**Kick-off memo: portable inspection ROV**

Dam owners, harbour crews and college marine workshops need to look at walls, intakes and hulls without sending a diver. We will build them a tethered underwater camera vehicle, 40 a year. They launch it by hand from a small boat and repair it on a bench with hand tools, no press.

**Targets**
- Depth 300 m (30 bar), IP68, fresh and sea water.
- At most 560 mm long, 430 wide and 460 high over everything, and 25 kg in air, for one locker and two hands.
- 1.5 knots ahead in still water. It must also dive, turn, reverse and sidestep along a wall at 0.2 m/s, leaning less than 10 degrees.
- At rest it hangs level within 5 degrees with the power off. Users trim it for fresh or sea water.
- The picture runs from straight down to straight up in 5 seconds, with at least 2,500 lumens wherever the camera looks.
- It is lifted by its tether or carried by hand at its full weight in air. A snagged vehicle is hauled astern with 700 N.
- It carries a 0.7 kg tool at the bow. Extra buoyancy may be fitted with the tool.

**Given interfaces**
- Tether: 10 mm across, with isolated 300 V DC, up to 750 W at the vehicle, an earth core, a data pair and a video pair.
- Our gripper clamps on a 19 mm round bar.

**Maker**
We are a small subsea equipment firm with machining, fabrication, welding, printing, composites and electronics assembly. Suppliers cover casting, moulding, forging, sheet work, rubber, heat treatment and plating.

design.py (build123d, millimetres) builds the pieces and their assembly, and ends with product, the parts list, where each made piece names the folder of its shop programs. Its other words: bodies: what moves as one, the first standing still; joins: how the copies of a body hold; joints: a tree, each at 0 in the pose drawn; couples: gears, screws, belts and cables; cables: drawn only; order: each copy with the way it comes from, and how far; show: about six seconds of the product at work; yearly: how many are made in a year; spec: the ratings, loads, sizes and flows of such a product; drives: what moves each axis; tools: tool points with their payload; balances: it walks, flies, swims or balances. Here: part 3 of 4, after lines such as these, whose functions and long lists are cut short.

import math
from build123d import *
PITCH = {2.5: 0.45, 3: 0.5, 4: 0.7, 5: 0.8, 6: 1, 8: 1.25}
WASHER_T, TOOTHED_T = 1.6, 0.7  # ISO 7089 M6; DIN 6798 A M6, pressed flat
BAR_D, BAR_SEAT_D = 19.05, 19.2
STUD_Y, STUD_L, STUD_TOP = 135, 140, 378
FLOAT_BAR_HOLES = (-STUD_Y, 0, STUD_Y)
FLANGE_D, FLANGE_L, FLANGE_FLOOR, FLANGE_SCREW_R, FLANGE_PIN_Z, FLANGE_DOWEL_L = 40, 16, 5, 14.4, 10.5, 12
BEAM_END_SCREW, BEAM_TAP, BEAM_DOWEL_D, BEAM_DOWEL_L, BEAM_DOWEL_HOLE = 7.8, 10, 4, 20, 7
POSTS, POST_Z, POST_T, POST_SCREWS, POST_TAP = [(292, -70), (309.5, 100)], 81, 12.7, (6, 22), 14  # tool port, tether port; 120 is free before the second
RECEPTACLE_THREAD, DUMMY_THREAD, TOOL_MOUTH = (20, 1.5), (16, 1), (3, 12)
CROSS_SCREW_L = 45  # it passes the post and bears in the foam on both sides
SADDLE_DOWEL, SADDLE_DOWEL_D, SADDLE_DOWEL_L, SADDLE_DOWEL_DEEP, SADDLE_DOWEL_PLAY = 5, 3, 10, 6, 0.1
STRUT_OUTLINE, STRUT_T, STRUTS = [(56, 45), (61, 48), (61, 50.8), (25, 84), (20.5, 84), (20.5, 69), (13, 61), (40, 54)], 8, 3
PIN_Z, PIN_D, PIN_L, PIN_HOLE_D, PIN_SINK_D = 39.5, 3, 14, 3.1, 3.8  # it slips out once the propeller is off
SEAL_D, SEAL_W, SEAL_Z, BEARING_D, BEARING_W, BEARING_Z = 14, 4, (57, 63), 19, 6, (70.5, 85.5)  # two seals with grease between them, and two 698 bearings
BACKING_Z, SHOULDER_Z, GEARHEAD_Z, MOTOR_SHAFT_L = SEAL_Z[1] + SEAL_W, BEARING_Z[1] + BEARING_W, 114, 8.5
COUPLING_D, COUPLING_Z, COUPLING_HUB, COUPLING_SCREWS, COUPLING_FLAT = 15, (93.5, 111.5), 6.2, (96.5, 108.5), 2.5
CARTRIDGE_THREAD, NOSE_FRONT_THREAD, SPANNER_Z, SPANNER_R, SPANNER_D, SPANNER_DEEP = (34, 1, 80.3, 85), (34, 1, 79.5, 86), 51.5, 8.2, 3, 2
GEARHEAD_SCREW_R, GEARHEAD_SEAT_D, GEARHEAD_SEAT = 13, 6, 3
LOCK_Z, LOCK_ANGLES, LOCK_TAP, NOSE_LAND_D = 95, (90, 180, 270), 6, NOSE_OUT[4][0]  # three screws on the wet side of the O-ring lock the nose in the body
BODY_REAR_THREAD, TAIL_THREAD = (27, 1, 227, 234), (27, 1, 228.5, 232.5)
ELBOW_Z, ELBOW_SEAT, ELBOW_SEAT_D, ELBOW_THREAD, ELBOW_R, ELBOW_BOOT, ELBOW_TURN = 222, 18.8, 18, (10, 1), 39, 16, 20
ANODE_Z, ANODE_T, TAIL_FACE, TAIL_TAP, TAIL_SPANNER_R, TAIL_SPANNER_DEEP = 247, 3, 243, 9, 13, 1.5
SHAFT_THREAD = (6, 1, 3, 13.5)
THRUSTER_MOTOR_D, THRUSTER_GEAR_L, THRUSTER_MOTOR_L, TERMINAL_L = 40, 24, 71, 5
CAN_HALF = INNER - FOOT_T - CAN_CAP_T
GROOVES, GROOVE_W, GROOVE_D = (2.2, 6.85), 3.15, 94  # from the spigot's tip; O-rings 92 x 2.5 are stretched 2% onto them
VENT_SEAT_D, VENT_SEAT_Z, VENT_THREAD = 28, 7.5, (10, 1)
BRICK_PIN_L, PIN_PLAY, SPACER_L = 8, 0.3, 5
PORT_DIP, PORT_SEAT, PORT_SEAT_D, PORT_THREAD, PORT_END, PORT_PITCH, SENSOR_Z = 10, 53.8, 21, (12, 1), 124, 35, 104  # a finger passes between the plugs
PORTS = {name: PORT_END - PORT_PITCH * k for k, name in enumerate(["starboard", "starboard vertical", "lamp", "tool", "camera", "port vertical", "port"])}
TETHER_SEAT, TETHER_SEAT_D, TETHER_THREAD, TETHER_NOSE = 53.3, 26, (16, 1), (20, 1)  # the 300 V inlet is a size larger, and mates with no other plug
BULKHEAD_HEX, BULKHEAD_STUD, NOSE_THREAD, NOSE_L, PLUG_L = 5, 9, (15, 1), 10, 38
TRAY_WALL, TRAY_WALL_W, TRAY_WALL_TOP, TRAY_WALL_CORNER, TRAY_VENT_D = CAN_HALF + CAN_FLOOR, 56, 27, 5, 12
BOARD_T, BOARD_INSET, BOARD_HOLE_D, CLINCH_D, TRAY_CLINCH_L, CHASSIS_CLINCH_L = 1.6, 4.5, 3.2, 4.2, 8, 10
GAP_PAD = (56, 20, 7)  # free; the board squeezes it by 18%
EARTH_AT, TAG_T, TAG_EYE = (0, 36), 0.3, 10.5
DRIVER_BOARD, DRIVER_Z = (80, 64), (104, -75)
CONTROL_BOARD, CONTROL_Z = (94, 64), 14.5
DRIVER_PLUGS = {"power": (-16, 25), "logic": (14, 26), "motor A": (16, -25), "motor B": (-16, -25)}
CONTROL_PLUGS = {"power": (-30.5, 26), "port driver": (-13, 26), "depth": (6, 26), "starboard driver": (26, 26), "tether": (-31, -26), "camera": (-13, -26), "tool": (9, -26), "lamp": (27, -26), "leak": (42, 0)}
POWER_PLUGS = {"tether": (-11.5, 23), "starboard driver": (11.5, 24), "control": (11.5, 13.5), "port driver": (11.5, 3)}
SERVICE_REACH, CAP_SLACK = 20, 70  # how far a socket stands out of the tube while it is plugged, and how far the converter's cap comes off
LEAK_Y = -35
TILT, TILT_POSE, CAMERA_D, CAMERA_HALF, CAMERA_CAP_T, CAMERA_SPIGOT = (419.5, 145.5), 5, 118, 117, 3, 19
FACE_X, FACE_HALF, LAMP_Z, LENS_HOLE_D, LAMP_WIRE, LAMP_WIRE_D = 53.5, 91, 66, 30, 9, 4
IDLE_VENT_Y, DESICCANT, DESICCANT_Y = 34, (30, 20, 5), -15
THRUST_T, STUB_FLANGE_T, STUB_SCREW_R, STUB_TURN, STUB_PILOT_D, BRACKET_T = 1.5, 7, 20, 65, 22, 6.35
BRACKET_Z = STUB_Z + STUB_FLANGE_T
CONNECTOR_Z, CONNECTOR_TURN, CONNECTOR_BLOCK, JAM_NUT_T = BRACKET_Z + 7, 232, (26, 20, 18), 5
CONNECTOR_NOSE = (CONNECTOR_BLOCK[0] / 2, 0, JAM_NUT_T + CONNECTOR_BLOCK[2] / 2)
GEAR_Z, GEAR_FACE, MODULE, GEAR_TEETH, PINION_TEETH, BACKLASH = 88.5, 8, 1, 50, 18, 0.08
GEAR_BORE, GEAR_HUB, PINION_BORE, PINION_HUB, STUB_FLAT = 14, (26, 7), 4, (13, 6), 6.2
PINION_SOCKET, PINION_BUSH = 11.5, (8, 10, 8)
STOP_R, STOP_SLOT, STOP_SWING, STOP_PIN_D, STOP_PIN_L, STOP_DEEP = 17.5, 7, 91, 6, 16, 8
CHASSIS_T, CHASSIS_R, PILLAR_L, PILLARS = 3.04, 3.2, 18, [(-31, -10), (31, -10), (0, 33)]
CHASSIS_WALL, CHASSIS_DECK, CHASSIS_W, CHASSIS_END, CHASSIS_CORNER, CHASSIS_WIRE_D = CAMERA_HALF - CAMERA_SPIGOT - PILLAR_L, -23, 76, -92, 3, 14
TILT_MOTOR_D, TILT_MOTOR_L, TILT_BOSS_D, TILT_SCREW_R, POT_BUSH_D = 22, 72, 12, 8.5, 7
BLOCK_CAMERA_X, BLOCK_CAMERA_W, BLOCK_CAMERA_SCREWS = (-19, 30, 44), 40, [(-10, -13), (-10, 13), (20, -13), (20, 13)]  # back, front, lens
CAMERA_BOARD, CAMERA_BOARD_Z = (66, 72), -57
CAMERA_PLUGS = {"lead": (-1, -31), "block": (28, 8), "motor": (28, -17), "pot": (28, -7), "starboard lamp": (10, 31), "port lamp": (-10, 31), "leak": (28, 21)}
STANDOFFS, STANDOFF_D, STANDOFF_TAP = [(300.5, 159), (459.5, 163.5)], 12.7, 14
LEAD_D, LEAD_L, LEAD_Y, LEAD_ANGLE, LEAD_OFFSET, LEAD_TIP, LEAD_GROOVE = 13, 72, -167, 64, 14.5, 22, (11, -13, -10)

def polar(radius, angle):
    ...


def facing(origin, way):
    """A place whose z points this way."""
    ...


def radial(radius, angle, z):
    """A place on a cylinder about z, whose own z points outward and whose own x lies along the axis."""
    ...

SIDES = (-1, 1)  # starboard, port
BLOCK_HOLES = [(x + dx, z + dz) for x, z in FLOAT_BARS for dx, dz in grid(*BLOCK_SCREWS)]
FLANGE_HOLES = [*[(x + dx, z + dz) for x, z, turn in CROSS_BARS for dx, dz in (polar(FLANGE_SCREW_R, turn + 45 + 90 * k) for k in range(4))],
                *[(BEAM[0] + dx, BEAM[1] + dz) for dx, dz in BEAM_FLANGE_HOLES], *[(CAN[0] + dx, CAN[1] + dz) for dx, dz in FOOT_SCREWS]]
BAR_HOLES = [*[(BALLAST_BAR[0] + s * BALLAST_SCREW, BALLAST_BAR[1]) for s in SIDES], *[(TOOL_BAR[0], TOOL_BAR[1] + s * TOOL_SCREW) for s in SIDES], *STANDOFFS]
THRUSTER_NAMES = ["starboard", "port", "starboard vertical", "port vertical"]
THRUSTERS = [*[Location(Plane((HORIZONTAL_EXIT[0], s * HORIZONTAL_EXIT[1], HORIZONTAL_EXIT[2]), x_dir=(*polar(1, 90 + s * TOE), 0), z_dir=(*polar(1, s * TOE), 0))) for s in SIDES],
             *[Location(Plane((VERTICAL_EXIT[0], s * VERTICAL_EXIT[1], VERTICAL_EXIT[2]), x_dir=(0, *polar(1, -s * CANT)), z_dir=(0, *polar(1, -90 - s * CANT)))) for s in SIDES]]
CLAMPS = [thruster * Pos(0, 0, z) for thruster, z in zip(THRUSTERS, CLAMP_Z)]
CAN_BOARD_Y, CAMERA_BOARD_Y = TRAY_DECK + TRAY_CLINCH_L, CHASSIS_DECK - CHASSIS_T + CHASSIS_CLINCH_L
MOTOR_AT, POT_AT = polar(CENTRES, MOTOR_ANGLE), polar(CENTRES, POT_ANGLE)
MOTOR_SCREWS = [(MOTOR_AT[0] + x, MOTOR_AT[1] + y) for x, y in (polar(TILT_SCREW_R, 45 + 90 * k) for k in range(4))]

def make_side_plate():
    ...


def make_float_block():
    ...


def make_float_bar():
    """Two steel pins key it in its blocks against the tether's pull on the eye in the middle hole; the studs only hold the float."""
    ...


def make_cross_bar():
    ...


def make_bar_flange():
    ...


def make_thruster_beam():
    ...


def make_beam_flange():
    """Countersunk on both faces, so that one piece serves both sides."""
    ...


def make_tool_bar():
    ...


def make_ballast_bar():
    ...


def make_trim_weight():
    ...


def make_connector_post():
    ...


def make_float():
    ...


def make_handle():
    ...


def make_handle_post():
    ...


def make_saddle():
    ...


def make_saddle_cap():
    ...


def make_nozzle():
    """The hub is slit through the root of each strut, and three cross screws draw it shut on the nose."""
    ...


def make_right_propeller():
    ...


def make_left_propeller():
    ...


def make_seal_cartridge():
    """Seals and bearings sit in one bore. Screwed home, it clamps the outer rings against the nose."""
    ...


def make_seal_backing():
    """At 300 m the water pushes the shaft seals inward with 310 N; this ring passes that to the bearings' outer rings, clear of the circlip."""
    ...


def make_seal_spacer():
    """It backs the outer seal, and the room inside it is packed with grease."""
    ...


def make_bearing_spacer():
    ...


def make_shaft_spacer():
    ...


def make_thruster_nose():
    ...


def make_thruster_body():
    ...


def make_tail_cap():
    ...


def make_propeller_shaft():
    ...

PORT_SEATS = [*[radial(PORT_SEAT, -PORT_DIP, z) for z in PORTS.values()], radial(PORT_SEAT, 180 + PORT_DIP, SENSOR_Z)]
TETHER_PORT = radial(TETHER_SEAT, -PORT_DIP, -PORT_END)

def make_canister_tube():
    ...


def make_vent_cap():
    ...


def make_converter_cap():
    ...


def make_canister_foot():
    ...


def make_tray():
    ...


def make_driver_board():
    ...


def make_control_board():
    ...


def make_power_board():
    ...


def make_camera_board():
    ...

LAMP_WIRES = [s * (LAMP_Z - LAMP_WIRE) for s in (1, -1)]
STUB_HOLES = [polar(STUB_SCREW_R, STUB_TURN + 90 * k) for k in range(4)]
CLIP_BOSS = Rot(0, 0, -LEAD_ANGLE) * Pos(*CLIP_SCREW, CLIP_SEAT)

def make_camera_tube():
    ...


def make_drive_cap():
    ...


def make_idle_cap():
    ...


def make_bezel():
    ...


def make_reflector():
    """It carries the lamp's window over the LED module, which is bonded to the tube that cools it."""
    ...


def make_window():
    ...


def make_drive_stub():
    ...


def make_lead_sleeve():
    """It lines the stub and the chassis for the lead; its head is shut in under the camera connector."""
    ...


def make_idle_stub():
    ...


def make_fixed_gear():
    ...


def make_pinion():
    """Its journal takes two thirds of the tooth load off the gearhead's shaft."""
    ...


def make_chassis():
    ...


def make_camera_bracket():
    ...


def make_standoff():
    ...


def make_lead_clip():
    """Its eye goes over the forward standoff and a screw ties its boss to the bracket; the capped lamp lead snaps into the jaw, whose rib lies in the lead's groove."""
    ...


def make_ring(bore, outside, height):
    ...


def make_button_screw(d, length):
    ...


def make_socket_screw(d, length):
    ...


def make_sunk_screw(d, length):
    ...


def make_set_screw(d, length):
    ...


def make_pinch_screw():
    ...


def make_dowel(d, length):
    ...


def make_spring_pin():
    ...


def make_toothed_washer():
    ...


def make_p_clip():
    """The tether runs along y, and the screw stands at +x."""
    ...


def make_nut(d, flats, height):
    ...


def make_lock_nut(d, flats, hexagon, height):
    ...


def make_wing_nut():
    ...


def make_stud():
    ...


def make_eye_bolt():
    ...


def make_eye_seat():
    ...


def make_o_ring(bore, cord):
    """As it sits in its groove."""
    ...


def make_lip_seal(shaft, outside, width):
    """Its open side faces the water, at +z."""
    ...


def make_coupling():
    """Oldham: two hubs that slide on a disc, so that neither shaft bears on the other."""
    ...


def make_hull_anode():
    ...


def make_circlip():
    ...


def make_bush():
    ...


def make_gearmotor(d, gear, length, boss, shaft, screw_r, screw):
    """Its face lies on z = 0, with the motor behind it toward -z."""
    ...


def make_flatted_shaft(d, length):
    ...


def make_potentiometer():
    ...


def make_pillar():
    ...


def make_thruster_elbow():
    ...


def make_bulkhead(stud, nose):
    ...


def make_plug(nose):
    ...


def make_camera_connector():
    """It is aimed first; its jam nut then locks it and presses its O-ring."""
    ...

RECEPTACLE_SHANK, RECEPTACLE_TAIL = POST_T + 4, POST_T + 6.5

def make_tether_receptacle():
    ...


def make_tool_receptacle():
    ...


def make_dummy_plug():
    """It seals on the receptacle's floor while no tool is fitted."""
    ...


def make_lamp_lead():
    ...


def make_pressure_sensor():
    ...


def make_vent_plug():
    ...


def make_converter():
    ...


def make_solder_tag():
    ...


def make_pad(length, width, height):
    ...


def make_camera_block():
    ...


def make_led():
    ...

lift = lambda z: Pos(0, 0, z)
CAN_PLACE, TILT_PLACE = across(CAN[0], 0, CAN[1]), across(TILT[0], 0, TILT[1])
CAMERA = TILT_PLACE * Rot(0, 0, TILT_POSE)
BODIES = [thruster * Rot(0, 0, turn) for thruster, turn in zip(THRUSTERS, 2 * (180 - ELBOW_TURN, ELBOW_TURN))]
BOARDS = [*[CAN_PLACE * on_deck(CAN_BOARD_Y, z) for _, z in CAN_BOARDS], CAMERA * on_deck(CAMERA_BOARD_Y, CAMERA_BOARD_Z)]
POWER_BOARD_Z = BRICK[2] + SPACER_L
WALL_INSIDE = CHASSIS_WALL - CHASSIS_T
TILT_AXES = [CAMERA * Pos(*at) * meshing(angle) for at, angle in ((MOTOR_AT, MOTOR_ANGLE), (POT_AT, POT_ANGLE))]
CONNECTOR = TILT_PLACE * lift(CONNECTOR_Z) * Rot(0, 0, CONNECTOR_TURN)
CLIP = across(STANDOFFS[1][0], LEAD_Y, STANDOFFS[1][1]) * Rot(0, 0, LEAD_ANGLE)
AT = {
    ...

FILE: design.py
    "Tilt motor": [CAMERA * Pos(*MOTOR_AT, WALL_INSIDE)],
    "Tilt motor shaft": [TILT_AXES[0] * lift(WALL_INSIDE)],
    "Tilt motor screw": [CAMERA * Pos(x, y, CHASSIS_WALL) for x, y in MOTOR_SCREWS],
    "Potentiometer": [CAMERA * Pos(*POT_AT, WALL_INSIDE)],
    "Potentiometer shaft": [TILT_AXES[1] * lift(WALL_INSIDE)],
    "Potentiometer nut": [CAMERA * Pos(*POT_AT, CHASSIS_WALL)],
    "Pinion": [axis * lift(GEAR_Z) for axis in TILT_AXES],
    "Pinion screw": [axis * radial(PINION_BORE / 2 + 3.5, 0, GEAR_Z - PINION_HUB[1] / 2) for axis in TILT_AXES],
    "Camera block": [CAMERA],
    "Camera board": BOARDS[3:],
    "Camera connector": [CONNECTOR],
    "Camera bracket": [TILT_PLACE * lift(BRACKET_Z), TILT_PLACE * lift(-BRACKET_Z - BRACKET_T)],
    "Stub screw": [TILT_PLACE * facing((x, y, -s * (BRACKET_Z + BRACKET_T)), (0, 0, -s)) for s in SIDES for x, y in STUB_HOLES],
    "Standoff": [facing((x, s * (BRACKET_Z + BRACKET_T), z), (0, s, 0)) for s in SIDES for x, z in STANDOFFS],
    "Standoff screw": [facing((x, s * BRACKET_Z, z), (0, -s, 0)) for s in SIDES for x, z in STANDOFFS],
    "Lead clip": [CLIP],
    "Lead clip screw": [CLIP * CLIP_BOSS],
    "Lamp lead": [CLIP * facing((0, LEAD_OFFSET, 0), (1, 0, 0))],
}

if __name__ == "__main__":
    def placed(name, piece):
        return [place * piece for place in AT[name]]

    washer = make_ring(6.4, 12, WASHER_T)
    assembly = Compound(children=[
        *placed("Side plate", make_side_plate()),  # Side plate
        *placed("Block screw", make_button_screw(6, 25)),  # Block screw
        *placed("Flange screw", make_button_screw(5, 20)),  # Flange screw
        *placed("Bar screw", make_button_screw(5, 25)),  # Bar screw
        *placed("Float bar", make_float_bar()),  # Float bar
        *placed("Float block", make_float_block()),  # Float block
        *placed("Stud", make_stud()),  # Stud
        *placed("Eye seat", make_eye_seat()),  # Eye seat
        *placed("Tether eye", make_eye_bolt()),  # Tether eye
        *placed("Cross bar", make_cross_bar()),  # Cross bar
        *placed("Bar flange", make_bar_flange()),  # Bar flange
        *placed("Flange dowel", make_dowel(BEAM_DOWEL_D, FLANGE_DOWEL_L)),  # Flange dowel
        *placed("Spring pin", make_spring_pin()),  # Spring pin
        *placed("Thruster beam", make_thruster_beam()),  # Thruster beam
        *placed("Beam flange", make_beam_flange()),  # Beam flange
        *placed("Beam dowel", make_dowel(BEAM_DOWEL_D, BEAM_DOWEL_L)),  # Beam dowel
        *placed("Beam screw", make_sunk_screw(4, 16)),  # Beam screw
        *placed("Tether clip", make_p_clip()),  # Tether clip
        *placed("Tether clip screw", make_button_screw(4, 10)),  # Tether clip screw
        *placed("Ballast bar", make_ballast_bar()),  # Ballast bar
        *placed("Tool bar", make_tool_bar()),  # Tool bar
        *placed("Trim weight", make_trim_weight()),  # Trim weight
        *placed("Connector post", make_connector_post()),  # Connector post
        *placed("Keel screw", make_button_screw(5, 25)),  # Keel screw
        *placed("Tool receptacle", make_tool_receptacle()),  # Tool receptacle
        *placed("Dummy plug", make_dummy_plug()),  # Dummy plug
        *placed("Tether receptacle", make_tether_receptacle()),  # Tether receptacle
        *placed("Receptacle nut", make_nut(RECEPTACLE_THREAD[0], 24, 3)),  # Receptacle nut
        *placed("Float", make_float()),  # Float
        *placed("Float washer", make_ring(8.7, 31.75, WASHER_T)),  # Float washer
        *placed("Wing nut", make_wing_nut()),  # Wing nut
        *placed("Handle", make_handle()),  # Handle
        *placed("Handle post", make_handle_post()),  # Handle post
        *placed("Handle washer", washer),  # Handle washer
        *placed("Cross screw", make_button_screw(6, CROSS_SCREW_L)),  # Cross screw
        *placed("Handle screw", make_button_screw(6, 25)),  # Handle screw
        *placed("Saddle", make_saddle()),  # Saddle
        *placed("Saddle cap", make_saddle_cap()),  # Saddle cap
        *placed("Saddle dowel", make_dowel(SADDLE_DOWEL_D, SADDLE_DOWEL_L)),  # Saddle dowel
        *placed("Saddle screw", make_button_screw(4, 12)),  # Saddle screw
        *placed("Clamp screw", make_socket_screw(4, 30)),  # Clamp screw
        *placed("Clamp nut", make_lock_nut(4, 7, 3.2, 5)),  # Clamp nut
        *placed("Thruster nose", make_thruster_nose()),  # Thruster nose
        *placed("Nose O-ring", make_o_ring(39, 1.5)),  # Nose O-ring

        *placed("Bearing outer ring", make_ring(12, BEARING_D, BEARING_W)),  # Bearing outer ring
        *placed("Bearing inner ring", make_ring(8, 11.5, BEARING_W)),  # Bearing inner ring
        *placed("Bearing spacer", make_bearing_spacer()),  # Bearing spacer
        *placed("Shaft spacer", make_shaft_spacer()),  # Shaft spacer
        *placed("Propeller shaft", make_propeller_shaft()),  # Propeller shaft
        *placed("Circlip", make_circlip()),  # Circlip
        *placed("Thruster motor", make_gearmotor(THRUSTER_MOTOR_D, THRUSTER_GEAR_L, THRUSTER_GEAR_L + THRUSTER_MOTOR_L, 20.97, 6, GEARHEAD_SCREW_R, 3)),  # Thruster motor
        *placed("Thruster motor shaft", make_flatted_shaft(6, MOTOR_SHAFT_L)),  # Thruster motor shaft
        *placed("Gearhead screw", make_socket_screw(3, 25)),  # Gearhead screw
        *placed("Coupling", make_coupling()),  # Coupling
        *placed("Coupling screw", make_set_screw(3, 4)),  # Coupling screw
        *placed("Seal backing", make_seal_backing()),  # Seal backing
        *placed("Seal cartridge", make_seal_cartridge()),  # Seal cartridge
        *placed("Shaft seal", make_lip_seal(8, SEAL_D, SEAL_W)),  # Shaft seal
        *placed("Seal spacer", make_seal_spacer()),  # Seal spacer
        *placed("Cartridge O-ring", make_o_ring(32.5, 1.5)),  # Cartridge O-ring
        *placed("Thruster body", make_thruster_body()),  # Thruster body
        *placed("Lock screw", make_button_screw(3, 6)),  # Lock screw
        *placed("Thruster elbow", make_thruster_elbow()),  # Thruster elbow
        *placed("Tail cap", make_tail_cap()),  # Tail cap
        *placed("Tail O-ring", make_o_ring(25.5, 1.5)),  # Tail O-ring
        *placed("Anode", make_ring(4.3, 20, ANODE_T)),  # Anode
        *placed("Anode screw", make_button_screw(4, 10)),  # Anode screw
        *placed("Nozzle", make_nozzle()),  # Nozzle
        *placed("Pinch screw", make_pinch_screw()),  # Pinch screw
        *placed("Drive pin", make_dowel(PIN_D, PIN_L)),  # Drive pin
        *placed("Right propeller", make_right_propeller()),  # Right propeller
        *placed("Left propeller", make_left_propeller()),  # Left propeller
        *placed("Propeller washer", washer),  # Propeller washer
        *placed("Propeller nut", make_lock_nut(6, 10, 5.2, 7)),  # Propeller nut
        *placed("Canister tube", make_canister_tube()),  # Canister tube
        *placed("Vent cap", make_vent_cap()),  # Vent cap
        *placed("Converter cap", make_converter_cap()),  # Converter cap
        *placed("Cap O-ring", make_o_ring(GROOVE_D, 2.5)),  # Cap O-ring
        *placed("Canister foot", make_canister_foot()),  # Canister foot
        *placed("Toothed washer", make_toothed_washer()),  # Toothed washer
        *placed("Cap washer", washer),  # Cap washer
        *placed("Cap screw", make_button_screw(6, 20)),  # Cap screw
        *placed("Foot screw", make_button_screw(6, 30)),  # Foot screw
        *placed("Vent plug", make_vent_plug()),  # Vent plug
        *placed("Bulkhead", make_bulkhead(PORT_THREAD[0], NOSE_THREAD[0])),  # Bulkhead
        *placed("Plug", make_plug(NOSE_THREAD[0])),  # Plug
        *placed("Tether bulkhead", make_bulkhead(TETHER_THREAD[0], TETHER_NOSE[0])),  # Tether bulkhead
        *placed("Tether plug", make_plug(TETHER_NOSE[0])),  # Tether plug
        *placed("Hull anode", make_hull_anode()),  # Hull anode
        *placed("Hull anode screw", make_sunk_screw(4, 12)),  # Hull anode screw
        *placed("Pressure sensor", make_pressure_sensor()),  # Pressure sensor
        *placed("Converter", make_converter()),  # Converter
        *placed("Board spacer", make_ring(3.2, 6, SPACER_L)),  # Board spacer
        *placed("Power board", make_power_board()),  # Power board
        *placed("Converter screw", make_socket_screw(3, 25)),  # Converter screw
        *placed("Earth tag", make_solder_tag()),  # Earth tag
        *placed("Earth screw", make_button_screw(3, 6)),  # Earth screw
        *placed("Tray", make_tray()),  # Tray
        *placed("Tray screw", make_button_screw(3, 8)),  # Tray screw
        *placed("Tray standoff", make_ring(3, CLINCH_D, TRAY_CLINCH_L)),  # Tray standoff
        *placed("Gap pad", make_pad(*GAP_PAD)),  # Gap pad
        *placed("Driver board", make_driver_board()),  # Driver board
        *placed("Control board", make_control_board()),  # Control board
        *placed("Board screw", make_button_screw(3, 6)),  # Board screw
        *placed("Leak probe", make_pad(20, 8, 2)),  # Leak probe
        *placed("Desiccant", make_pad(*DESICCANT)),  # Desiccant
        *placed("Camera tube", make_camera_tube()),  # Camera tube
        *placed("Drive cap", make_drive_cap()),  # Drive cap
        *placed("Idle cap", make_idle_cap()),  # Idle cap
        *placed("Rim screw", make_sunk_screw(3, 16)),  # Rim screw
        *placed("Window O-ring", make_o_ring(36, 2)),  # Window O-ring
        *placed("LED module", make_led()),  # LED module
        *placed("Reflector", make_reflector()),  # Reflector
        *placed("Window", make_window()),  # Window
        *placed("Bezel", make_bezel()),  # Bezel
        *placed("Lamp screw", make_socket_screw(3, 25)),  # Lamp screw
        *placed("Bezel screw", make_socket_screw(3, 16)),  # Bezel screw
        *placed("Tilt bush", make_bush()),  # Tilt bush
        *placed("Tilt seal", make_lip_seal(15, 26, 7)),  # Tilt seal
        *placed("Pinion bush", make_ring(*PINION_BUSH)),  # Pinion bush
        *placed("Thrust washer", make_ring(15.2, 36, THRUST_T)),  # Thrust washer
        *placed("Stop pin", make_dowel(STOP_PIN_D, STOP_PIN_L)),  # Stop pin
        *placed("Drive stub", make_drive_stub()),  # Drive stub
        *placed("Lead sleeve", make_lead_sleeve()),  # Lead sleeve
        *placed("Idle stub", make_idle_stub()),  # Idle stub
        *placed("Fixed gear", make_fixed_gear()),  # Fixed gear
        *placed("Gear screw", make_set_screw(4, 6)),  # Gear screw
        *placed("Pillar", make_pillar()),  # Pillar
        *placed("Chassis", make_chassis()),  # Chassis
        *placed("Chassis screw", make_button_screw(3, 8)),  # Chassis screw
        *placed("Chassis standoff", make_ring(3, CLINCH_D, CHASSIS_CLINCH_L)),  # Chassis standoff
        *placed("Tilt motor", make_gearmotor(TILT_MOTOR_D, 40, TILT_MOTOR_L, TILT_BOSS_D, PINION_BORE, TILT_SCREW_R, 2.5)),  # Tilt motor
        *placed("Tilt motor shaft", make_flatted_shaft(PINION_BORE, 15)),  # Tilt motor shaft
        *placed("Tilt motor screw", make_button_screw(2.5, 6)),  # Tilt motor screw
        *placed("Potentiometer", make_potentiometer()),  # Potentiometer
        *placed("Potentiometer shaft", make_flatted_shaft(PINION_BORE, 15)),  # Potentiometer shaft
        *placed("Potentiometer nut", make_nut(POT_BUSH_D, 10, 2)),  # Potentiometer nut
        *placed("Pinion", make_pinion()),  # Pinion
        *placed("Pinion screw", make_set_screw(3, 4)),  # Pinion screw
        *placed("Camera block", make_camera_block()),  # Camera block
        *placed("Camera board", make_camera_board()),  # Camera board
        *placed("Camera connector", make_camera_connector()),  # Camera connector
        *placed("Camera bracket", make_camera_bracket()),  # Camera bracket
        *placed("Stub screw", make_button_screw(4, 12)),  # Stub screw
        *placed("Standoff", make_standoff()),  # Standoff
        *placed("Standoff screw", make_button_screw(5, 16)),  # Standoff screw
        *placed("Lead clip", make_lead_clip()),  # Lead clip
        *placed("Lead clip screw", make_socket_screw(3, 40)),  # Lead clip screw
        *placed("Lamp lead", make_lamp_lead()),  # Lamp lead
    ])


# ================================================================ the product
def copies(name, *numbers):
    return [f"{name}-{n}" for n in numbers or range(1, len(AT[name]) + 1)]


def point(place, x=0, y=0, z=0):
    return [round(v, 3) for v in (place * Pos(x, y, z)).position]


def way(place, x=0, y=0, z=1):
    return [round(v, 5) for v in (place * Pos(x, y, z)).position - place.position]


def put(name, *numbers, side=(0, 0, 1), travel=40, along=None, together=None):
    """Steps that bring these copies in, each from one side of its own place; those that come the same way share a step."""
    steps = {}
    for n in numbers or range(1, len(AT[name]) + 1):
        steps.setdefault(tuple(along or way(AT[name][n - 1], *side)), []).extend(f"{piece}-{n}" for piece in (name, together) if piece)
    return [{"put": names, "from": list(direction), "travel": travel} for direction, names in steps.items()]


def first(name, number=1):
    return [{"put": copies(name, number)}]


def group(name, steps, direction, travel):
    return [{"group": name, "steps": steps}, {"put": [f"@{name}"], "from": list(direction), "travel": travel}]


def share(k, count):
    """The numbers of the k-th set of count copies."""
    return range(k * count + 1, (k + 1) * count + 1)


BACK, STARBOARD, PORT, ABOVE, AHEAD = (0, 0, -1), (0, -1, 0), (0, 1, 0), (0, 0, 1), (1, 0, 0)
propeller = lambda k: (("Right propeller", "Left propeller")[k % 2], k // 2 + 1)


def thruster_steps(k):
    n, name, place, (rear, front) = k + 1, THRUSTER_NAMES[k], THRUSTERS[k], share(k, 2)
    bearing = lambda m: put("Bearing outer ring", m, side=BACK, travel=95, together="Bearing inner ring")
    shaft = [*first("Propeller shaft", n), *bearing(rear), *put("Shaft spacer", n, side=BACK, travel=95), *put("Bearing spacer", n, side=BACK, travel=95), *bearing(front),
             *put("Circlip", n, side=BACK, travel=95), *put("Coupling", n), *put("Coupling screw", 2 * n - 1)]
    cartridge = [*first("Seal cartridge", n), *put("Shaft seal", 2 * n - 1, side=BACK), *put("Seal spacer", n), *put("Shaft seal", 2 * n, side=BACK), *put("Seal backing", n), *put("Cartridge O-ring", n)]
    return [*first("Thruster nose", n), *put("Nose O-ring", n), *put("Thruster motor", n, side=BACK, together="Thruster motor shaft"), *put("Gearhead screw", *share(k, 4), travel=60),
            *group(f"{name} shaft", shaft, way(place, *BACK), 50), *put("Coupling screw", 2 * n), *group(f"{name} cartridge", cartridge, way(place, *BACK), 100),
            *put("Thruster body", n, travel=140), *put("Lock screw", *share(k, len(LOCK_ANGLES))), *put("Thruster elbow", n),
            *group(f"{name} tail", [*first("Tail cap", n), *put("Tail O-ring", n, side=BACK), *put("Anode", n), *put("Anode screw", n)], way(place), 30),
            *put("Drive pin", n), *put("Nozzle", n, side=BACK, travel=100), *put("Pinch screw", *share(k, STRUTS), travel=80),
            *put(*propeller(k), side=BACK, travel=60), *put("Propeller washer", n), *put("Propeller nut", n)]


def clamp_steps(k):
    return [*group(f"{THRUSTER_NAMES[k]} thruster", thruster_steps(k), way(CLAMPS[k], 0, 1, 0), 150), *put("Saddle cap", k + 1, side=(0, 1, 0), travel=100),
            *put("Clamp nut", *share(k, 2), side=(1, 0, 0), travel=12), *put("Clamp screw", *share(k, 2), travel=100)]


def board_steps(name, number, k):
    return [*put(name, number), *put("Board screw", *share(k, 4))]


def cap_rings(k):
    return [step for n in share(k, 2) for step in put("Cap O-ring", n, side=BACK)]


def port_screws(name, start, count):
    """Each member is screwed to the port plate as soon as it stands on it."""
    return put(name, *[len(AT[name]) // 2 + start + n for n in range(1, count + 1)])


def hull_anode(n):
    return [*put("Hull anode", n), *put("Hull anode screw", n)]


def bracket_steps(k, side):
    return [*group(f"bracket {k + 1}", [*first("Camera bracket", k + 1), *put("Standoff", *share(k, 2)), *put("Standoff screw", *share(k, 2))], side, 40),
            *put("Stub screw", *share(k, 4), travel=70)]


def cross_bar_steps(k):
    bar = [*first("Cross bar", k + 1), *put("Bar flange", *share(k, 2), side=BACK), *put("Spring pin", *share(k + 2, 2), travel=50), *put("Flange dowel", *share(k, 2))]
    return [*group(f"cross bar {k + 1}", bar, STARBOARD, 400), *port_screws("Flange screw", 4 * k, 4)]


def float_bar_steps(k):
    bar = [*first("Float bar", k + 1), *put("Float block", *share(k, 2), travel=70), *put("Spring pin", *share(k, 2), travel=50), *put("Stud", *share(k, 2))]
    return [*group(f"float bar {k + 1}", bar, ABOVE, 120), *port_screws("Block screw", 4 * k, 4)]


BEAM_STEPS = [*first("Thruster beam"), *put("Beam flange", 1), *put("Beam flange", 2, side=BACK), *put("Beam dowel"), *put("Beam screw"), *put("Tether clip"), *put("Tether clip screw"),
              *put("Saddle dowel"), *put("Saddle", side=(0, 1, 0)), *put("Saddle screw"), *[step for k in range(4) for step in clamp_steps(k)]]
TRAY_STEPS = [*group("tray", [*first("Tray"), *put("Tray standoff", side=BACK)], PORT, 40), *put("Tray screw", travel=300), *put("Gap pad"), *put("Desiccant", 1),
              *board_steps("Driver board", 1, 0), *board_steps("Driver board", 2, 1), *board_steps("Control board", 1, 2)]
CONVERTER_STEPS = [*first("Converter cap"), *cap_rings(1), *put("Earth tag"), *put("Earth screw"), *put("Converter"), *put("Board spacer"), *put("Power board"), *put("Converter screw"), *hull_anode(1)]
# Each bulkhead's lead is plugged at the mouth as its socket passes, and folds into its loop as the tray goes on in. The converter's leads are plugged with its cap held off the other mouth.
CAN_STEPS = [*first("Canister tube"), *put("Bulkhead"), *put("Tether bulkhead"), *put("Pressure sensor"),
             *group("vent end", [*first("Vent cap"), *cap_rings(0), *put("Leak probe", 1), *TRAY_STEPS], STARBOARD, 320), *group("converter end", CONVERTER_STEPS, PORT, CAP_SLACK),
             *put("Toothed washer"), *put("Cap screw"), *put("Canister foot"), *put("Cap washer"), *put("Foot screw"), *put("Vent plug", 1)]
CHASSIS_STEPS = [*first("Chassis"), *put("Chassis standoff", side=BACK), *put("Tilt motor", side=BACK, together="Tilt motor shaft", travel=200), *put("Tilt motor screw"),
                 *put("Potentiometer", side=BACK, together="Potentiometer shaft", travel=200), *put("Potentiometer nut"), *put("Pinion"), *put("Pinion screw", travel=10)]
# The connector is screwed in while its wires hang free. Their crimped contacts pass the sleeve, the gear and the chassis, and only then go into their housing and onto the board.
DRIVE_END_STEPS = [*first("Drive cap"), *cap_rings(2), *put("Tilt bush", 1), *put("Pinion bush", side=BACK), *put("Tilt seal"), *put("Stop pin"), *put("Leak probe", 2), *put("Thrust washer"),
                   *put("Drive stub", travel=60), *put("Lead sleeve", travel=70), *bracket_steps(0, STARBOARD), *put("Camera connector", travel=70),
                   *put("Fixed gear", side=BACK), *put("Gear screw", travel=60), *put("Pillar"), *group("chassis", CHASSIS_STEPS, PORT, 40), *put("Chassis screw", 1, 2, 3, travel=200),
                   *put("Camera block", side=(0, 1, 0), travel=80), *put("Chassis screw", 4, 5, 6, 7), *put("Camera board", travel=80), *put("Board screw", *share(3, 4), travel=80)]
# The lamps' leads are plugged through the port mouth, before the idle cap shuts it.
CAMERA_STEPS = [*first("Camera tube"), *put("Window O-ring", 1, 2, 3), *put("LED module"), *put("Reflector"), *put("Window O-ring", 4, 5), *put("Window"), *put("Bezel"),
                *put("Lamp screw"), *put("Bezel screw"), *group("drive end", DRIVE_END_STEPS, STARBOARD, 240),
                *group("idle end", [*first("Idle cap"), *cap_rings(3), *put("Tilt bush", 2), *put("Desiccant", 2), *hull_anode(2)], PORT, 40), *put("Rim screw"), *put("Vent plug", 2),
                *put("Idle stub"), *bracket_steps(1, PORT), *put("Plug", len(PORTS) + 1), *put("Lead clip"), *put("Lead clip screw", travel=60), *put("Lamp lead", along=way(CLIP, 0, 1, 0), travel=20)]
KEEL_STEPS = [*first("Ballast bar"), *put("Trim weight"), *put("Connector post", along=ABOVE), *put("Keel screw"), *put("Tool receptacle"), *put("Tether receptacle"), *put("Receptacle nut", travel=15), *put("Dummy plug")]
ORDER = [*first("Side plate", 2), *group("beam", BEAM_STEPS, STARBOARD, 40), *port_screws("Flange screw", 8, 4),
         *group("canister", CAN_STEPS, STARBOARD, 400), *port_screws("Flange screw", 12, 2), *put("Plug", *range(1, len(PORTS) + 1), travel=300), *put("Tether plug", travel=300),
         *group("keel", KEEL_STEPS, AHEAD, 250), *port_screws("Bar screw", 0, 2), *put("Tool bar", along=STARBOARD, travel=400), *port_screws("Bar screw", 2, 2),
         *cross_bar_steps(0), *cross_bar_steps(1), *group("camera", CAMERA_STEPS, AHEAD, 250), *port_screws("Bar screw", 4, 2),
         *float_bar_steps(0), *float_bar_steps(1), *put("Eye seat"), *put("Tether eye", travel=150), *put("Side plate", 1),
         *put("Block screw", *share(0, len(BLOCK_HOLES))), *put("Flange screw", *share(0, len(FLANGE_HOLES))), *put("Bar screw", *share(0, len(BAR_HOLES))),
         *group("float", [*first("Float"), *put("Handle post", travel=60), *put("Handle washer", travel=120), *put("Cross screw", travel=160), *put("Handle"), *put("Handle screw", travel=120)], ABOVE, 140),
         *put("Float washer"), *put("Wing nut")]


def thread(male, d, pitch, start, end):
    return {"male": male, "d": d, "pitch": pitch, "from": list(start), "to": list(end)}


def on_axis(male, d, pitch, start, end):
    return thread(male, d, pitch, (0, 0, start), (0, 0, end))


def made(name, material, finish, *threads, **more):
    return name, {"folder": name.lower().replace(" ", "_"), "material": material, "finish": finish, **({"threads": list(threads)} if threads else {}), **more}


def bought(name, what, material="stainless steel 316", finish="stainless steel", grams=None, threads=None, **more):
    return name, {"bought": what, "material": material, "finish": finish, **({"grams": grams} if grams else {}), **({"threads": threads} if threads else {}), **more}


def face_threads(radius, d):
    return [thread(False, d, PITCH[d], (*polar(radius, 45 + 90 * k), 0), (*polar(radius, 45 + 90 * k), -6)) for k in range(4)]


ALUMINIUM, SHEET, STAINLESS, ACETAL, NITRILE = "aluminium 6061-T6", "aluminium 5052-H32", "stainless steel 316", "acetal (POM)", "rubber NBR"
BLACK, BRIGHT, PLASTIC, RUBBER = "#202226 anodised aluminium", "aluminium", "#1c1c1e plastic", "black rubber"
THRUSTER_MOTOR = "brushed DC planetary gear motor 40 mm, 48 V, 150 W, 3.7:1, 1900 rpm, 0.62 N m"
TILT_MOTOR = "brushed DC planetary gear motor 22 mm, 12 V, 6 W, 370:1, 19 rpm, 1 N m"
POTENTIOMETER = "three-turn potentiometer 14 mm, 10k linear, 4 mm D shaft, M7"
STUD_THREAD = on_axis(True, *PORT_THREAD, 0, -BULKHEAD_STUD)
PIECES = dict([
    made("Side plate", "HDPE", "#262628 plastic"),
    made("Float", "foam", "#e6bf0a paint"),  # rigid closed-cell PVC subsea foam for 300 m, 0.25 g/cm3, under an epoxy skin: the vehicle weighs 22 kg and floats level, with 0.09 kg to spare
    made("Handle", ACETAL, PLASTIC), made("Handle post", ACETAL, PLASTIC),
    made("Float bar", ALUMINIUM, BLACK, *[thread(False, 8, PITCH[8], (0, BAR_D / 2, z), (0, -BAR_D / 2, z)) for z in FLOAT_BAR_HOLES]),
    made("Float block", ACETAL, PLASTIC), made("Cross bar", ALUMINIUM, BLACK), made("Bar flange", ALUMINIUM, BLACK),
    made("Thruster beam", ALUMINIUM, BLACK), made("Beam flange", ALUMINIUM, BLACK), made("Ballast bar", ACETAL, PLASTIC), made("Tool bar", ACETAL, PLASTIC),
    made("Trim weight", STAINLESS, "stainless steel"), made("Connector post", ACETAL, PLASTIC),
    made("Saddle", ALUMINIUM, BLACK), made("Saddle cap", ALUMINIUM, BLACK), made("Nozzle", "PA12", PLASTIC), made("Right propeller", "PA12", PLASTIC), made("Left propeller", "PA12", PLASTIC),
    made("Seal cartridge", ALUMINIUM, "#7a1f78 anodised aluminium", on_axis(True, *CARTRIDGE_THREAD)),
    made("Thruster nose", ALUMINIUM, BRIGHT, on_axis(False, *NOSE_FRONT_THREAD)),
    made("Thruster body", ALUMINIUM, BRIGHT, on_axis(False, *BODY_REAR_THREAD)),
    made("Tail cap", ALUMINIUM, BRIGHT, on_axis(True, *TAIL_THREAD)), made("Propeller shaft", STAINLESS, "stainless steel", on_axis(True, *SHAFT_THREAD)),
    made("Canister tube", ALUMINIUM, BLACK), made("Vent cap", ALUMINIUM, BLACK), made("Converter cap", ALUMINIUM, BLACK), made("Canister foot", ALUMINIUM, BLACK),
    made("Tray", SHEET, BRIGHT), made("Driver board", "FR4", "green plastic"), made("Control board", "FR4", "green plastic"), made("Camera board", "FR4", "green plastic"),
    made("Camera tube", ALUMINIUM, BLACK), made("Drive cap", ALUMINIUM, BLACK), made("Idle cap", ALUMINIUM, BLACK), made("Bezel", ALUMINIUM, BLACK), made("Reflector", ALUMINIUM, BRIGHT),
    made("Window", "acrylic", "clear"), made("Drive stub", STAINLESS, "stainless steel"), made("Idle stub", STAINLESS, "stainless steel"),
    made("Fixed gear", "brass C360", "brass"), made("Pinion", "stainless steel 303", "stainless steel"), made("Chassis", SHEET, BRIGHT),
    made("Camera bracket", ALUMINIUM, BLACK), made("Standoff", ALUMINIUM, BLACK), made("Lead clip", "PA12", PLASTIC),
    made("Seal backing", ALUMINIUM, BRIGHT), made("Lead sleeve", "PA12", PLASTIC),
    made("Seal spacer", STAINLESS, "stainless steel"), made("Bearing spacer", ALUMINIUM, BRIGHT), made("Shaft spacer", STAINLESS, "stainless steel"), made("Power board", "FR4", "green plastic"),

    *[bought(name, size) for name, size in {
        "Block screw": "ISO7380 M6x25", "Flange screw": "ISO7380 M5x20", "Bar screw": "ISO7380 M5x25", "Flange dowel": "ISO2338 4x12", "Beam dowel": "ISO2338 4x20",
        "Beam screw": "ISO10642 M4x16", "Keel screw": "ISO7380 M5x25", "Handle washer": "ISO7089 M6", "Handle screw": "ISO7380 M6x25", "Cross screw": "ISO7380 M6x45", "Saddle screw": "ISO7380 M4x12",
        "Clamp screw": "ISO4762 M4x30", "Bearing outer ring": "BEARING 698", "Bearing inner ring": "BEARING 698", "Gearhead screw": "ISO4762 M3x25", "Coupling screw": "ISO4026 M3x4",
        "Anode screw": "ISO7380 M4x10", "Pinch screw": "TAPPING 3.5x16", "Drive pin": "ISO2338 3x14", "Propeller washer": "ISO7089 M6", "Propeller nut": "ISO7040 M6",
        "Cap washer": "ISO7089 M6", "Cap screw": "ISO7380 M6x20", "Foot screw": "ISO7380 M6x30", "Converter screw": "ISO4762 M3x25", "Tray screw": "ISO7380 M3x8",
        "Board screw": "ISO7380 M3x6", "Rim screw": "ISO10642 M3x16", "Lamp screw": "ISO4762 M3x25", "Bezel screw": "ISO4762 M3x16", "Stop pin": "ISO2338 6x16",
        "Gear screw": "ISO4026 M4x6", "Chassis screw": "ISO7380 M3x8", "Tilt motor screw": "ISO7380 M2.5x6", "Pinion screw": "ISO4026 M3x4", "Stub screw": "ISO7380 M4x12",
        "Standoff screw": "ISO7380 M5x16", "Tray standoff": "STANDOFF M3x8", "Chassis standoff": "STANDOFF M3x10", "Earth screw": "ISO7380 M3x6", "Clamp nut": "ISO10511 M4",
        "Saddle dowel": "ISO2338 3x10", "Lock screw": "ISO7380 M3x6", "Tether clip screw": "ISO7380 M4x10", "Hull anode screw": "ISO10642 M4x12", "Lead clip screw": "ISO4762 M3x40"}.items()],
    bought("Nose O-ring", "ORING 38x1.5", NITRILE, RUBBER), bought("Cartridge O-ring", "ORING 32x1.5", NITRILE, RUBBER), bought("Tail O-ring", "ORING 25x1.5", NITRILE, RUBBER),
    bought("Cap O-ring", "ORING 92x2.5", NITRILE, RUBBER), bought("Window O-ring", "ORING 36x2", "silicone", "#d9480f rubber"),
    bought("Stud", "nylon threaded rod M8 x 140", "PA6", "white plastic", 8, [on_axis(True, 8, PITCH[8], 0, -STUD_L)]),
    bought("Spring pin", "slotted spring pin ISO 8752 5 x 40, heavy duty, stainless", "stainless spring steel 301", grams=4),
    bought("Tether clip", "nylon P-clip for a 10 mm cable, M4", "PA6", PLASTIC, 1),
    bought("Float washer", "fender washer 5/16 x 1 1/4 inch, 1.6 thick, A4", grams=9),
    bought("Wing nut", "wing nut, American form, M8, span 36, A4", grams=11, threads=[on_axis(False, 8, PITCH[8], 0, 8)]),
    bought("Eye seat", "saddle washer M8, 20 across, for a 19 mm bar", ALUMINIUM, BLACK, 2),
    bought("Tether eye", "eye bolt DIN580 M8, 140 kg, A4", grams=50, threads=[on_axis(True, 8, PITCH[8], 0, -13)]),
    bought("Tether receptacle", "subsea tether receptacle, 8 pins, 600 V 10 A, M20 x 1.5, with locking sleeve and whip", ACETAL, PLASTIC, 70, [on_axis(True, *RECEPTACLE_THREAD, 0, -RECEPTACLE_SHANK)]),
    bought("Tool receptacle", "subsea tool receptacle, 4 pins, 300 V 5 A, M20 x 1.5, with whip", grams=45,
           threads=[on_axis(True, *RECEPTACLE_THREAD, 0, -RECEPTACLE_SHANK), on_axis(False, *DUMMY_THREAD, *TOOL_MOUTH)]),
    bought("Dummy plug", "subsea dummy plug, 4 pins, M16 x 1, with O-ring", ACETAL, PLASTIC, 5, [on_axis(True, *DUMMY_THREAD, *TOOL_MOUTH)]),
    bought("Receptacle nut", "thin panel nut M20x1.5, hexagon 24, 3 thick, A4", grams=4, threads=[on_axis(False, *RECEPTACLE_THREAD, 0, 3)]),
    bought("Circlip", "shaft circlip DIN 471 8 x 0.8, groove 7.6 x 0.9", "stainless spring steel 301", grams=0.2, flexible=True),
    bought("Thruster motor", THRUSTER_MOTOR, "steel", "steel", 620, face_threads(GEARHEAD_SCREW_R, 3)), bought("Thruster motor shaft", THRUSTER_MOTOR, "steel C45", "steel", 3),
    bought("Coupling", "Oldham coupling 15 x 18, bores 6 and 6, 1.6 N m", ALUMINIUM, BRIGHT, 6, [thread(False, 3, PITCH[3], (3, 0, z), (COUPLING_D / 2, 0, z)) for z in COUPLING_SCREWS]),
    bought("Shaft seal", "rotary shaft seal 8 x 14 x 4, PTFE lip, 35 bar", "rubber FKM", RUBBER, 1), bought("Tilt seal", "rotary shaft seal 15 x 26 x 7, PTFE lip, 35 bar", "rubber FKM", RUBBER, 5),
    bought("Thruster elbow", "right-angle subsea cable penetrator, 2 cores, 10 A, M10 x 1, with O-ring", "stainless steel 316", RUBBER, 28, [on_axis(True, *ELBOW_THREAD, 0, -6)]),
    bought("Anode", "zinc disc anode 20 x 3", "zinc", "zinc", 6), bought("Hull anode", "zinc disc anode 30 x 5, countersunk", "zinc", "zinc", 24),
    bought("Toothed washer", "serrated lock washer DIN 6798 A 6.4, A4", grams=0.3),  # it bonds cap, screw and tube; its seat is masked in anodising
    bought("Vent plug", "vent plug M10 x 1 with O-ring", grams=10, threads=[on_axis(True, *VENT_THREAD, 0, -9)]),
    bought("Bulkhead", "subsea bulkhead connector, 8 pins, 600 V 10 A, M12 x 1, with O-ring", grams=22, threads=[STUD_THREAD, on_axis(True, *NOSE_THREAD, BULKHEAD_HEX, BULKHEAD_HEX + NOSE_L)]),
    bought("Plug", "subsea cable plug, 8 pins, keyed, 600 V 10 A, with locking sleeve", ACETAL, PLASTIC, 15, [on_axis(False, *NOSE_THREAD, 0, NOSE_L)]),
    bought("Tether bulkhead", "subsea bulkhead connector, large shell, 8 pins, 600 V 10 A, earth pin on the shell, M16 x 1, with O-ring", grams=42,
           threads=[on_axis(True, *TETHER_THREAD, 0, -BULKHEAD_STUD), on_axis(True, *TETHER_NOSE, BULKHEAD_HEX, BULKHEAD_HEX + NOSE_L)]),
    bought("Tether plug", "subsea cable plug, large shell, 8 pins, keyed, 600 V 10 A, with locking sleeve", ACETAL, PLASTIC, 24, [on_axis(False, *TETHER_NOSE, 0, NOSE_L)]),
    bought("Pressure sensor", "pressure sensor 0 to 40 bar, I2C, 3.3 V, M12 x 1, with O-ring", grams=25, threads=[STUD_THREAD]),
    bought("Converter", "half-brick DC/DC converter, 300 V to 48 V, 750 W, isolated", ALUMINIUM, PLASTIC, 115),
    bought("Board spacer", "round spacer M3 x 5, plain, outside 6", ALUMINIUM, BRIGHT, 0.27),
    bought("Earth tag", "solder tag M3, straight", "brass C260", "brass", 0.1),
    bought("Gap pad", "thermal gap pad 56 x 20 x 7, soft, 3 W/mK", "silicone", "grey rubber", 15),
    bought("Leak probe", "self-adhesive leak sensor probe 20 x 8", "FR4", "blue plastic", 1),
    bought("Desiccant", "self-adhesive paper pack of silica gel 30 x 20 x 5", "card", "white plastic", 3),
    bought("LED module", "COB LED module 24 mm with rear leads, white, 36 V 0.35 A 13 W, 1500 lm", ALUMINIUM, "#fff3c4 plastic", 3),
    bought("Tilt bush", "flanged plain bush 15 x 17 x 12, flange 23, plastic", ACETAL, "dark grey plastic", 1),
    bought("Pinion bush", "wrapped plain bush 8 x 10 x 8, PTFE-lined", "steel", "steel", 1.7),
    bought("Thrust washer", "plain thrust washer 15 x 36 x 1.5, plastic", "PTFE", "dark grey plastic", 2),
    bought("Pillar", "hexagon standoff M3 x 18, male and female", grams=3, threads=[on_axis(True, 3, PITCH[3], 0, -6), on_axis(False, 3, PITCH[3], PILLAR_L, PILLAR_L - 7)]),
    bought("Tilt motor", TILT_MOTOR, "steel", "steel", 135, face_threads(TILT_SCREW_R, 2.5)), bought("Tilt motor shaft", TILT_MOTOR, "steel C45", "steel", 2),
    bought("Potentiometer", POTENTIOMETER, "PBT-GF30", "blue plastic", 10, [on_axis(True, POT_BUSH_D, 0.75, 0, 5.2)]), bought("Potentiometer shaft", POTENTIOMETER, grams=2),
    bought("Potentiometer nut", "panel nut M7 x 0.75", grams=1, threads=[on_axis(False, POT_BUSH_D, 0.75, 0, 2)]),
    bought("Camera block", "colour block camera, 1/4 inch, 10x zoom, 12 V 2.5 W", "ABS", "dark grey plastic", 95,
           [thread(False, 3, PITCH[3], (x, CHASSIS_DECK, z), (x, CHASSIS_DECK + 6, z)) for x, z in BLOCK_CAMERA_SCREWS]),
    bought("Camera connector", "right-angle subsea bulkhead connector, 8 pins, 600 V 10 A, M12 x 1, adjustable, with jam nut and O-ring", grams=65,
           threads=[STUD_THREAD, thread(True, *NOSE_THREAD, CONNECTOR_NOSE, (CONNECTOR_NOSE[0] + NOSE_L, *CONNECTOR_NOSE[1:]))]),
    bought("Lamp lead", "subsea in-line connector, 4 pins, 300 V 5 A, with dummy plug", ACETAL, RUBBER, 15),
])


def lead(d, corners, place=Pos(), finish=RUBBER, body="frame", fixed=0):
    """A lead in straight runs from corner to corner, with bends of a little over three diameters. Its first points may stay on the frame."""
    spots = [(place * Pos(*corner)).position for corner in corners]
    ways = [(b - a).normalized() for a, b in zip(spots, spots[1:])]
    through = [(spots[0], ways[0])]
    for spot, before, after in zip(spots[1:], ways, ways[1:]):
        run = BEND * d * math.tan(math.radians(before.get_angle(after)) / 2)
        through += [(spot - before * run, before), (spot + after * run, after)]
    through.append((spots[-1], ways[-1]))
    return {"d": d, "finish": finish, "through": [["frame" if k < fixed else body, [round(v, 2) for v in at], [round(v, 4) for v in to]] for k, (at, to) in enumerate(through)]}


def into_plug(name, run):
    """The last straight run of an outside lead, into its plug on the canister."""
    plug = AT["Plug"][list(PORTS).index(name)] if name in PORTS else AT["Tether plug"][0]
    return [point(plug, z=PLUG_L + run), point(plug, z=PLUG_L)]


def from_elbow(k, run):
    return [point(BODIES[k], ELBOW_R, 0, ELBOW_Z - ELBOW_BOOT - z) for z in (0, run)]


def from_stud(seat):
    return [point(seat, z=-BULKHEAD_STUD - run) for run in (0, 12)]


def onto(plug, z, height, board=CAN_BOARD_Y):
    """A wire's drop onto a plug of the board that lies at this z."""
    return [(plug[1], height, z + plug[0]), (plug[1], board + BOARD_T, z + plug[0])]


def fold(socket_z):
    """Where a bulkhead's lead turns back: it is long enough to follow its socket out of the starboard mouth."""
    return min((CAN_HALF + SERVICE_REACH + socket_z) / 2, FOLD_END)


def pigtail(name, plug, z, height):
    """It rises by the wall, runs to its fold and comes back over its socket. Those from further to port lie higher."""
    lane, turn = min(LANE_X, math.sqrt(LANE_R ** 2 - height ** 2)), fold(z + plug[0])
    return [*from_stud(PORT_SEATS[list(PORTS).index(name)]), (lane, height, PORTS[name]), (lane, height, turn), (plug[1], height, turn), *onto(plug, z, height)]


def from_power(name, z):
    return [(*POWER_PLUGS[name], POWER_BOARD_Z + BOARD_T - TRAY_WALL), (*POWER_PLUGS[name], z)]


def feed(name, plug, z, lane):
    """A 48 V lead overshoots its socket by half of what the converter's cap comes off."""
    turn = z + plug[0] + CAP_SLACK / 2
    return [*from_power(name, -116), (lane, FEED_Y, -90), (lane, FEED_Y, turn), (plug[1], FEED_Y, turn), *onto(plug, z, FEED_Y)]


BEND, POWER, SIGNAL = 3.3, "red plastic", "grey plastic"
LANE_X, LANE_R, FOLD_END, FEED_Y, HAIRPIN = 33, 43, 148, 9, CAP_SLACK / 2 - PORT_END
TETHER_FOLD = fold(CONTROL_Z + CONTROL_PLUGS["tether"][0])
MOTOR_END = GEARHEAD_Z + THRUSTER_GEAR_L + THRUSTER_MOTOR_L + TERMINAL_L
PORT_Y = {name: -z for name, z in PORTS.items()}
on_control = lambda name, height: onto(CONTROL_PLUGS[name], CONTROL_Z, height)
on_camera = lambda name, height: onto(CAMERA_PLUGS[name], CAMERA_BOARD_Z, height, CAMERA_BOARD_Y)
in_can = lambda d, finish, corners: lead(d, corners, CAN_PLACE, finish)
in_camera = lambda d, finish, corners, fixed=0: lead(d, corners, CAMERA, finish, "camera", fixed)
OUTSIDE_LEADS = [
    *[lead(6, [*from_elbow(k, 72), (114, s * 152, 160), (170, s * PORT_END, 134), (212, s * PORT_END, 102), (264, s * PORT_END, 102), *into_plug(name, 27)]) for k, (s, name) in enumerate(zip(SIDES, THRUSTER_NAMES))],
    *[lead(6, [*from_elbow(k, 24), (346, PORT_Y[THRUSTER_NAMES[k]], 134), *into_plug(THRUSTER_NAMES[k], 108)]) for k in (2, 3)],
    lead(7, [point(AT["Plug"][-1], z=PLUG_L), point(AT["Plug"][-1], z=PLUG_L + 28), (300, -158, 66), (214, -158, 122), (214, -40, 122), (268, PORT_Y["camera"], 112), *into_plug("camera", 30)]),
    lead(6, [point(AT["Lamp lead"][0], z=LEAD_TIP - LEAD_L), point(AT["Lamp lead"][0], z=LEAD_TIP - LEAD_L - 82), (372, -100, 37), (330, PORT_Y["lamp"], 41), *into_plug("lamp", 45)]),
    lead(5, [point(AT["Tool receptacle"][0], z=-RECEPTACLE_TAIL), (POSTS[0][0], -40, POST_Z), *into_plug("tool", 24)]),
    lead(7, [point(AT["Tether receptacle"][0], z=-RECEPTACLE_TAIL), (POSTS[1][0], 148, POST_Z), *into_plug("tether", 14)])]
MOTOR_WIRES = [lead(1.5, [*[(ELBOW_SEAT - 6 - run, 0, ELBOW_Z + s) for run in (0, 5)], *[(0, s * THRUSTER_MOTOR_D / 4, z) for z in (ELBOW_Z + s, MOTOR_END)]], body, colour)
               for body in BODIES for s, colour in zip(SIDES, (POWER, RUBBER))]

CAN_WIRES = [  # each line but the earth is a lead of two or more cores, drawn to one pin
    *[in_can(3, colour, pigtail(name, plug, z, 14 + 3.5 * k)) for k, (name, (colour, plug, z)) in enumerate(zip(PORTS, (
        (POWER, DRIVER_PLUGS["motor A"], DRIVER_Z[0]), (POWER, DRIVER_PLUGS["motor B"], DRIVER_Z[0]), *[(SIGNAL, CONTROL_PLUGS[name], CONTROL_Z) for name in ("lamp", "tool", "camera")],
        (POWER, DRIVER_PLUGS["motor A"], DRIVER_Z[1]), (POWER, DRIVER_PLUGS["motor B"], DRIVER_Z[1]))))],
    in_can(3, SIGNAL, [*from_stud(TETHER_PORT), (14, 39, -PORT_END), (14, 39, TETHER_FOLD), *[(-8, y, z) for y, z in ((39, TETHER_FOLD), (39, on_control("tether", 0)[0][2]), (16, on_control("tether", 0)[0][2]))],
                       *on_control("tether", 2)]),
    in_can(3, "orange plastic", [*from_stud(TETHER_PORT), (21, 18, -PORT_END), (21, 18, HAIRPIN), *from_power("tether", HAIRPIN)[::-1]]),
    in_can(2, "green plastic", [*from_stud(TETHER_PORT), (24, 26, -PORT_END), (24, 26, HAIRPIN), *[(TAG_EYE, EARTH_AT[1], z) for z in (HAIRPIN, TAG_T - TRAY_WALL)]]),  # earth
    in_can(3, POWER, feed("port driver", DRIVER_PLUGS["power"], DRIVER_Z[1], 5)),
    in_can(2.5, POWER, feed("control", CONTROL_PLUGS["power"], CONTROL_Z, 1)),
    in_can(3, POWER, feed("starboard driver", DRIVER_PLUGS["power"], DRIVER_Z[0], -3)),
    in_can(2, SIGNAL, [*on_control("port driver", 3)[::-1], (20, 3, -16), *onto(DRIVER_PLUGS["logic"], DRIVER_Z[1], 3)]),
    in_can(2, SIGNAL, [*on_control("starboard driver", 3)[::-1], (19, 3, 88), *onto(DRIVER_PLUGS["logic"], DRIVER_Z[0], 3)]),
    in_can(2, SIGNAL, [*on_control("depth", 6)[::-1], (-18, 6, SENSOR_Z), *from_stud(PORT_SEATS[-1])[::-1]]),
    in_can(1.5, SIGNAL, [(0, LEAK_Y, TRAY_WALL - 2), (0, LEAK_Y, 149), (-33, -24, 149), (-33, 3, 149), (-10, 3, 130), *on_control("leak", 3)])]
CAMERA_WIRES = [  # single wires to the motor and the potentiometer, leads of several cores to the rest
    in_camera(4, SIGNAL, [(0, 0, CONNECTOR_Z - BULKHEAD_STUD), (0, 0, 56), (-10, 30, 26), (-10, 30, -30), *on_camera("lead", 22)], fixed=1),
    in_camera(2, SIGNAL, [(CAMERA_PLUGS["block"][1], 5, -BLOCK_CAMERA_W / 2), *on_camera("block", 5)]),
    *[in_camera(1.2, colour, [(MOTOR_AT[0], y, WALL_INSIDE - TILT_MOTOR_L - TERMINAL_L), (MOTOR_AT[0], y, -16), *[(x + pin, *rest) for x, *rest in on_camera("motor", y)]])
      for y, pin, colour in ((MOTOR_AT[1] + TILT_MOTOR_D / 4, 1, POWER), (MOTOR_AT[1] - TILT_MOTOR_D / 4, -1, RUBBER))],
    *[in_camera(1.2, colour, [*[(POT_AT[0] + 2 * pin, POT_AT[1], z) for z in (WALL_INSIDE - 19, 48)], *[(x + pin, *rest) for x, *rest in [(16, 25, 30), *on_camera("pot", 25)]]])
      for pin, colour in ((-2, POWER), (0, SIGNAL), (2, RUBBER))],
    in_camera(2, POWER, [(FACE_X, 0, LAMP_WIRES[0]), (42, 0, LAMP_WIRES[0]), (33, 25, 32), *on_camera("starboard lamp", 25)]),
    in_camera(2, POWER, [(FACE_X, 0, LAMP_WIRES[1]), (43, 0, LAMP_WIRES[1]), *on_camera("port lamp", 0)]),
    in_camera(1.5, SIGNAL, [(0, LEAK_Y, CAMERA_HALF - CAMERA_SPIGOT - 2), (0, LEAK_Y, CHASSIS_END - 4), (0, 12, CHASSIS_END - 4), *on_camera("leak", 12)])]

SHAFT_PARTS = ["Propeller shaft", "Shaft spacer", "Circlip", "Thruster motor shaft", "Coupling", "Drive pin", "Propeller washer", "Propeller nut"]
CAMERA_PARTS = ["Camera tube", "Drive cap", "Idle cap", "Rim screw", "Window O-ring", "LED module", "Reflector", "Window", "Bezel", "Lamp screw", "Bezel screw", "Tilt bush", "Pinion bush", "Tilt seal",
                "Thrust washer", "Stop pin", "Pillar", "Chassis", "Chassis screw", "Chassis standoff", "Tilt motor", "Tilt motor screw", "Potentiometer", "Potentiometer nut", "Camera block", "Camera board"]
PINIONS = {"tilt pinion": "Tilt motor shaft-1", "sensor pinion": "Potentiometer shaft-1"}
spin = lambda *turns: {f"{name} thruster": 360 * n for name, n in zip(THRUSTER_NAMES, turns)}

product = {
    "name": "SEAMOR inspection ROV",
    "yearly": 40,
    "pieces": PIECES,
    "bodies": {"frame": ["Side plate-2"],
               **{f"{name} propeller": [*[f"{part}-{k + 1}" for part in SHAFT_PARTS], *copies(*propeller(k)), *copies("Bearing inner ring", *share(k, 2)), *copies("Coupling screw", *share(k, 2))]
                  for k, name in enumerate(THRUSTER_NAMES)},
               "camera": [*[c for part in CAMERA_PARTS for c in copies(part)], *copies("Cap O-ring", 5, 6, 7, 8), *copies("Board screw", *share(3, 4)), "Leak probe-2", "Vent plug-2", "Desiccant-2",
                          "Hull anode-2", "Hull anode screw-2"],
               **{name: [shaft, f"Pinion-{n}", f"Pinion screw-{n}"] for n, (name, shaft) in enumerate(PINIONS.items(), 1)}},
    # Screws and set screws that go into metal are set with removable thread locker; only the threads are listed
    "joins": [*[join for n in range(1, 5) for join in (
                  *[[seal, f"Seal cartridge-{n}", "press"] for seal in copies("Shaft seal", *share(n - 1, 2))],
                  [f"Nozzle-{n}", f"Thruster nose-{n}", "clamp"], [f"Saddle cap-{n}", f"Thruster body-{n}", "clamp"], [f"Flange dowel-{n}", f"Bar flange-{n}", "press"],
                  [f"Spring pin-{n}", f"Float bar-{(n + 1) // 2}", "press"], [f"Spring pin-{n + 4}", f"Cross bar-{(n + 1) // 2}", "press"])],
              *[[c, "Thruster beam-1", "press"] for c in copies("Saddle dowel")],
              *[[f"Beam dowel-{n}", f"Beam flange-{n}", "press"] for n in (1, 2)],
              *[[c, "Tray-1", "press"] for c in copies("Tray standoff")], *[[c, "Chassis-1", "press"] for c in copies("Chassis standoff")],
              ["Tilt bush-1", "Drive cap-1", "press"], ["Tilt bush-2", "Idle cap-1", "press"], ["Tilt seal-1", "Drive cap-1", "press"], ["Stop pin-1", "Drive cap-1", "press"],
              ["Pinion bush-1", "Drive cap-1", "press"], ["Lamp lead-1", "Lead clip-1", "snap"], ["Power board-1", "Converter-1", "solder"],
              ["Leak probe-1", "Vent cap-1", "glue"], ["Leak probe-2", "Drive cap-1", "glue"], *[[c, "Tray-1", "glue"] for c in copies("Gap pad")],  # self-adhesive
              ["Desiccant-1", "Tray-1", "glue"], ["Desiccant-2", "Idle cap-1", "glue"],  # self-adhesive
              *[[c, "Camera tube-1", "glue"] for c in copies("LED module")]],  # thermal adhesive
    "joints": [*[{"name": f"{name} thruster", "type": "hinge", "on": "frame", "moves": f"{name} propeller", "at": point(place, z=(BEARING_Z[0] + SHOULDER_Z) / 2), "axis": way(place)}
                 for name, place in zip(THRUSTER_NAMES, THRUSTERS)],
               {"name": "tilt", "type": "hinge", "on": "frame", "moves": "camera", "at": point(CAMERA), "axis": way(CAMERA), "range": [-90 - TILT_POSE, 90 - TILT_POSE]},
               *[{"name": name, "type": "hinge", "on": "camera", "moves": name, "at": point(axis, z=WALL_INSIDE), "axis": way(axis)} for name, axis in zip(PINIONS, TILT_AXES)]],
    "couples": [{"follows": name, "drive": "tilt", "ratio": GEAR_TEETH / PINION_TEETH, "between": [f"Pinion-{n}", "Fixed gear-1"]} for n, name in enumerate(PINIONS, 1)],
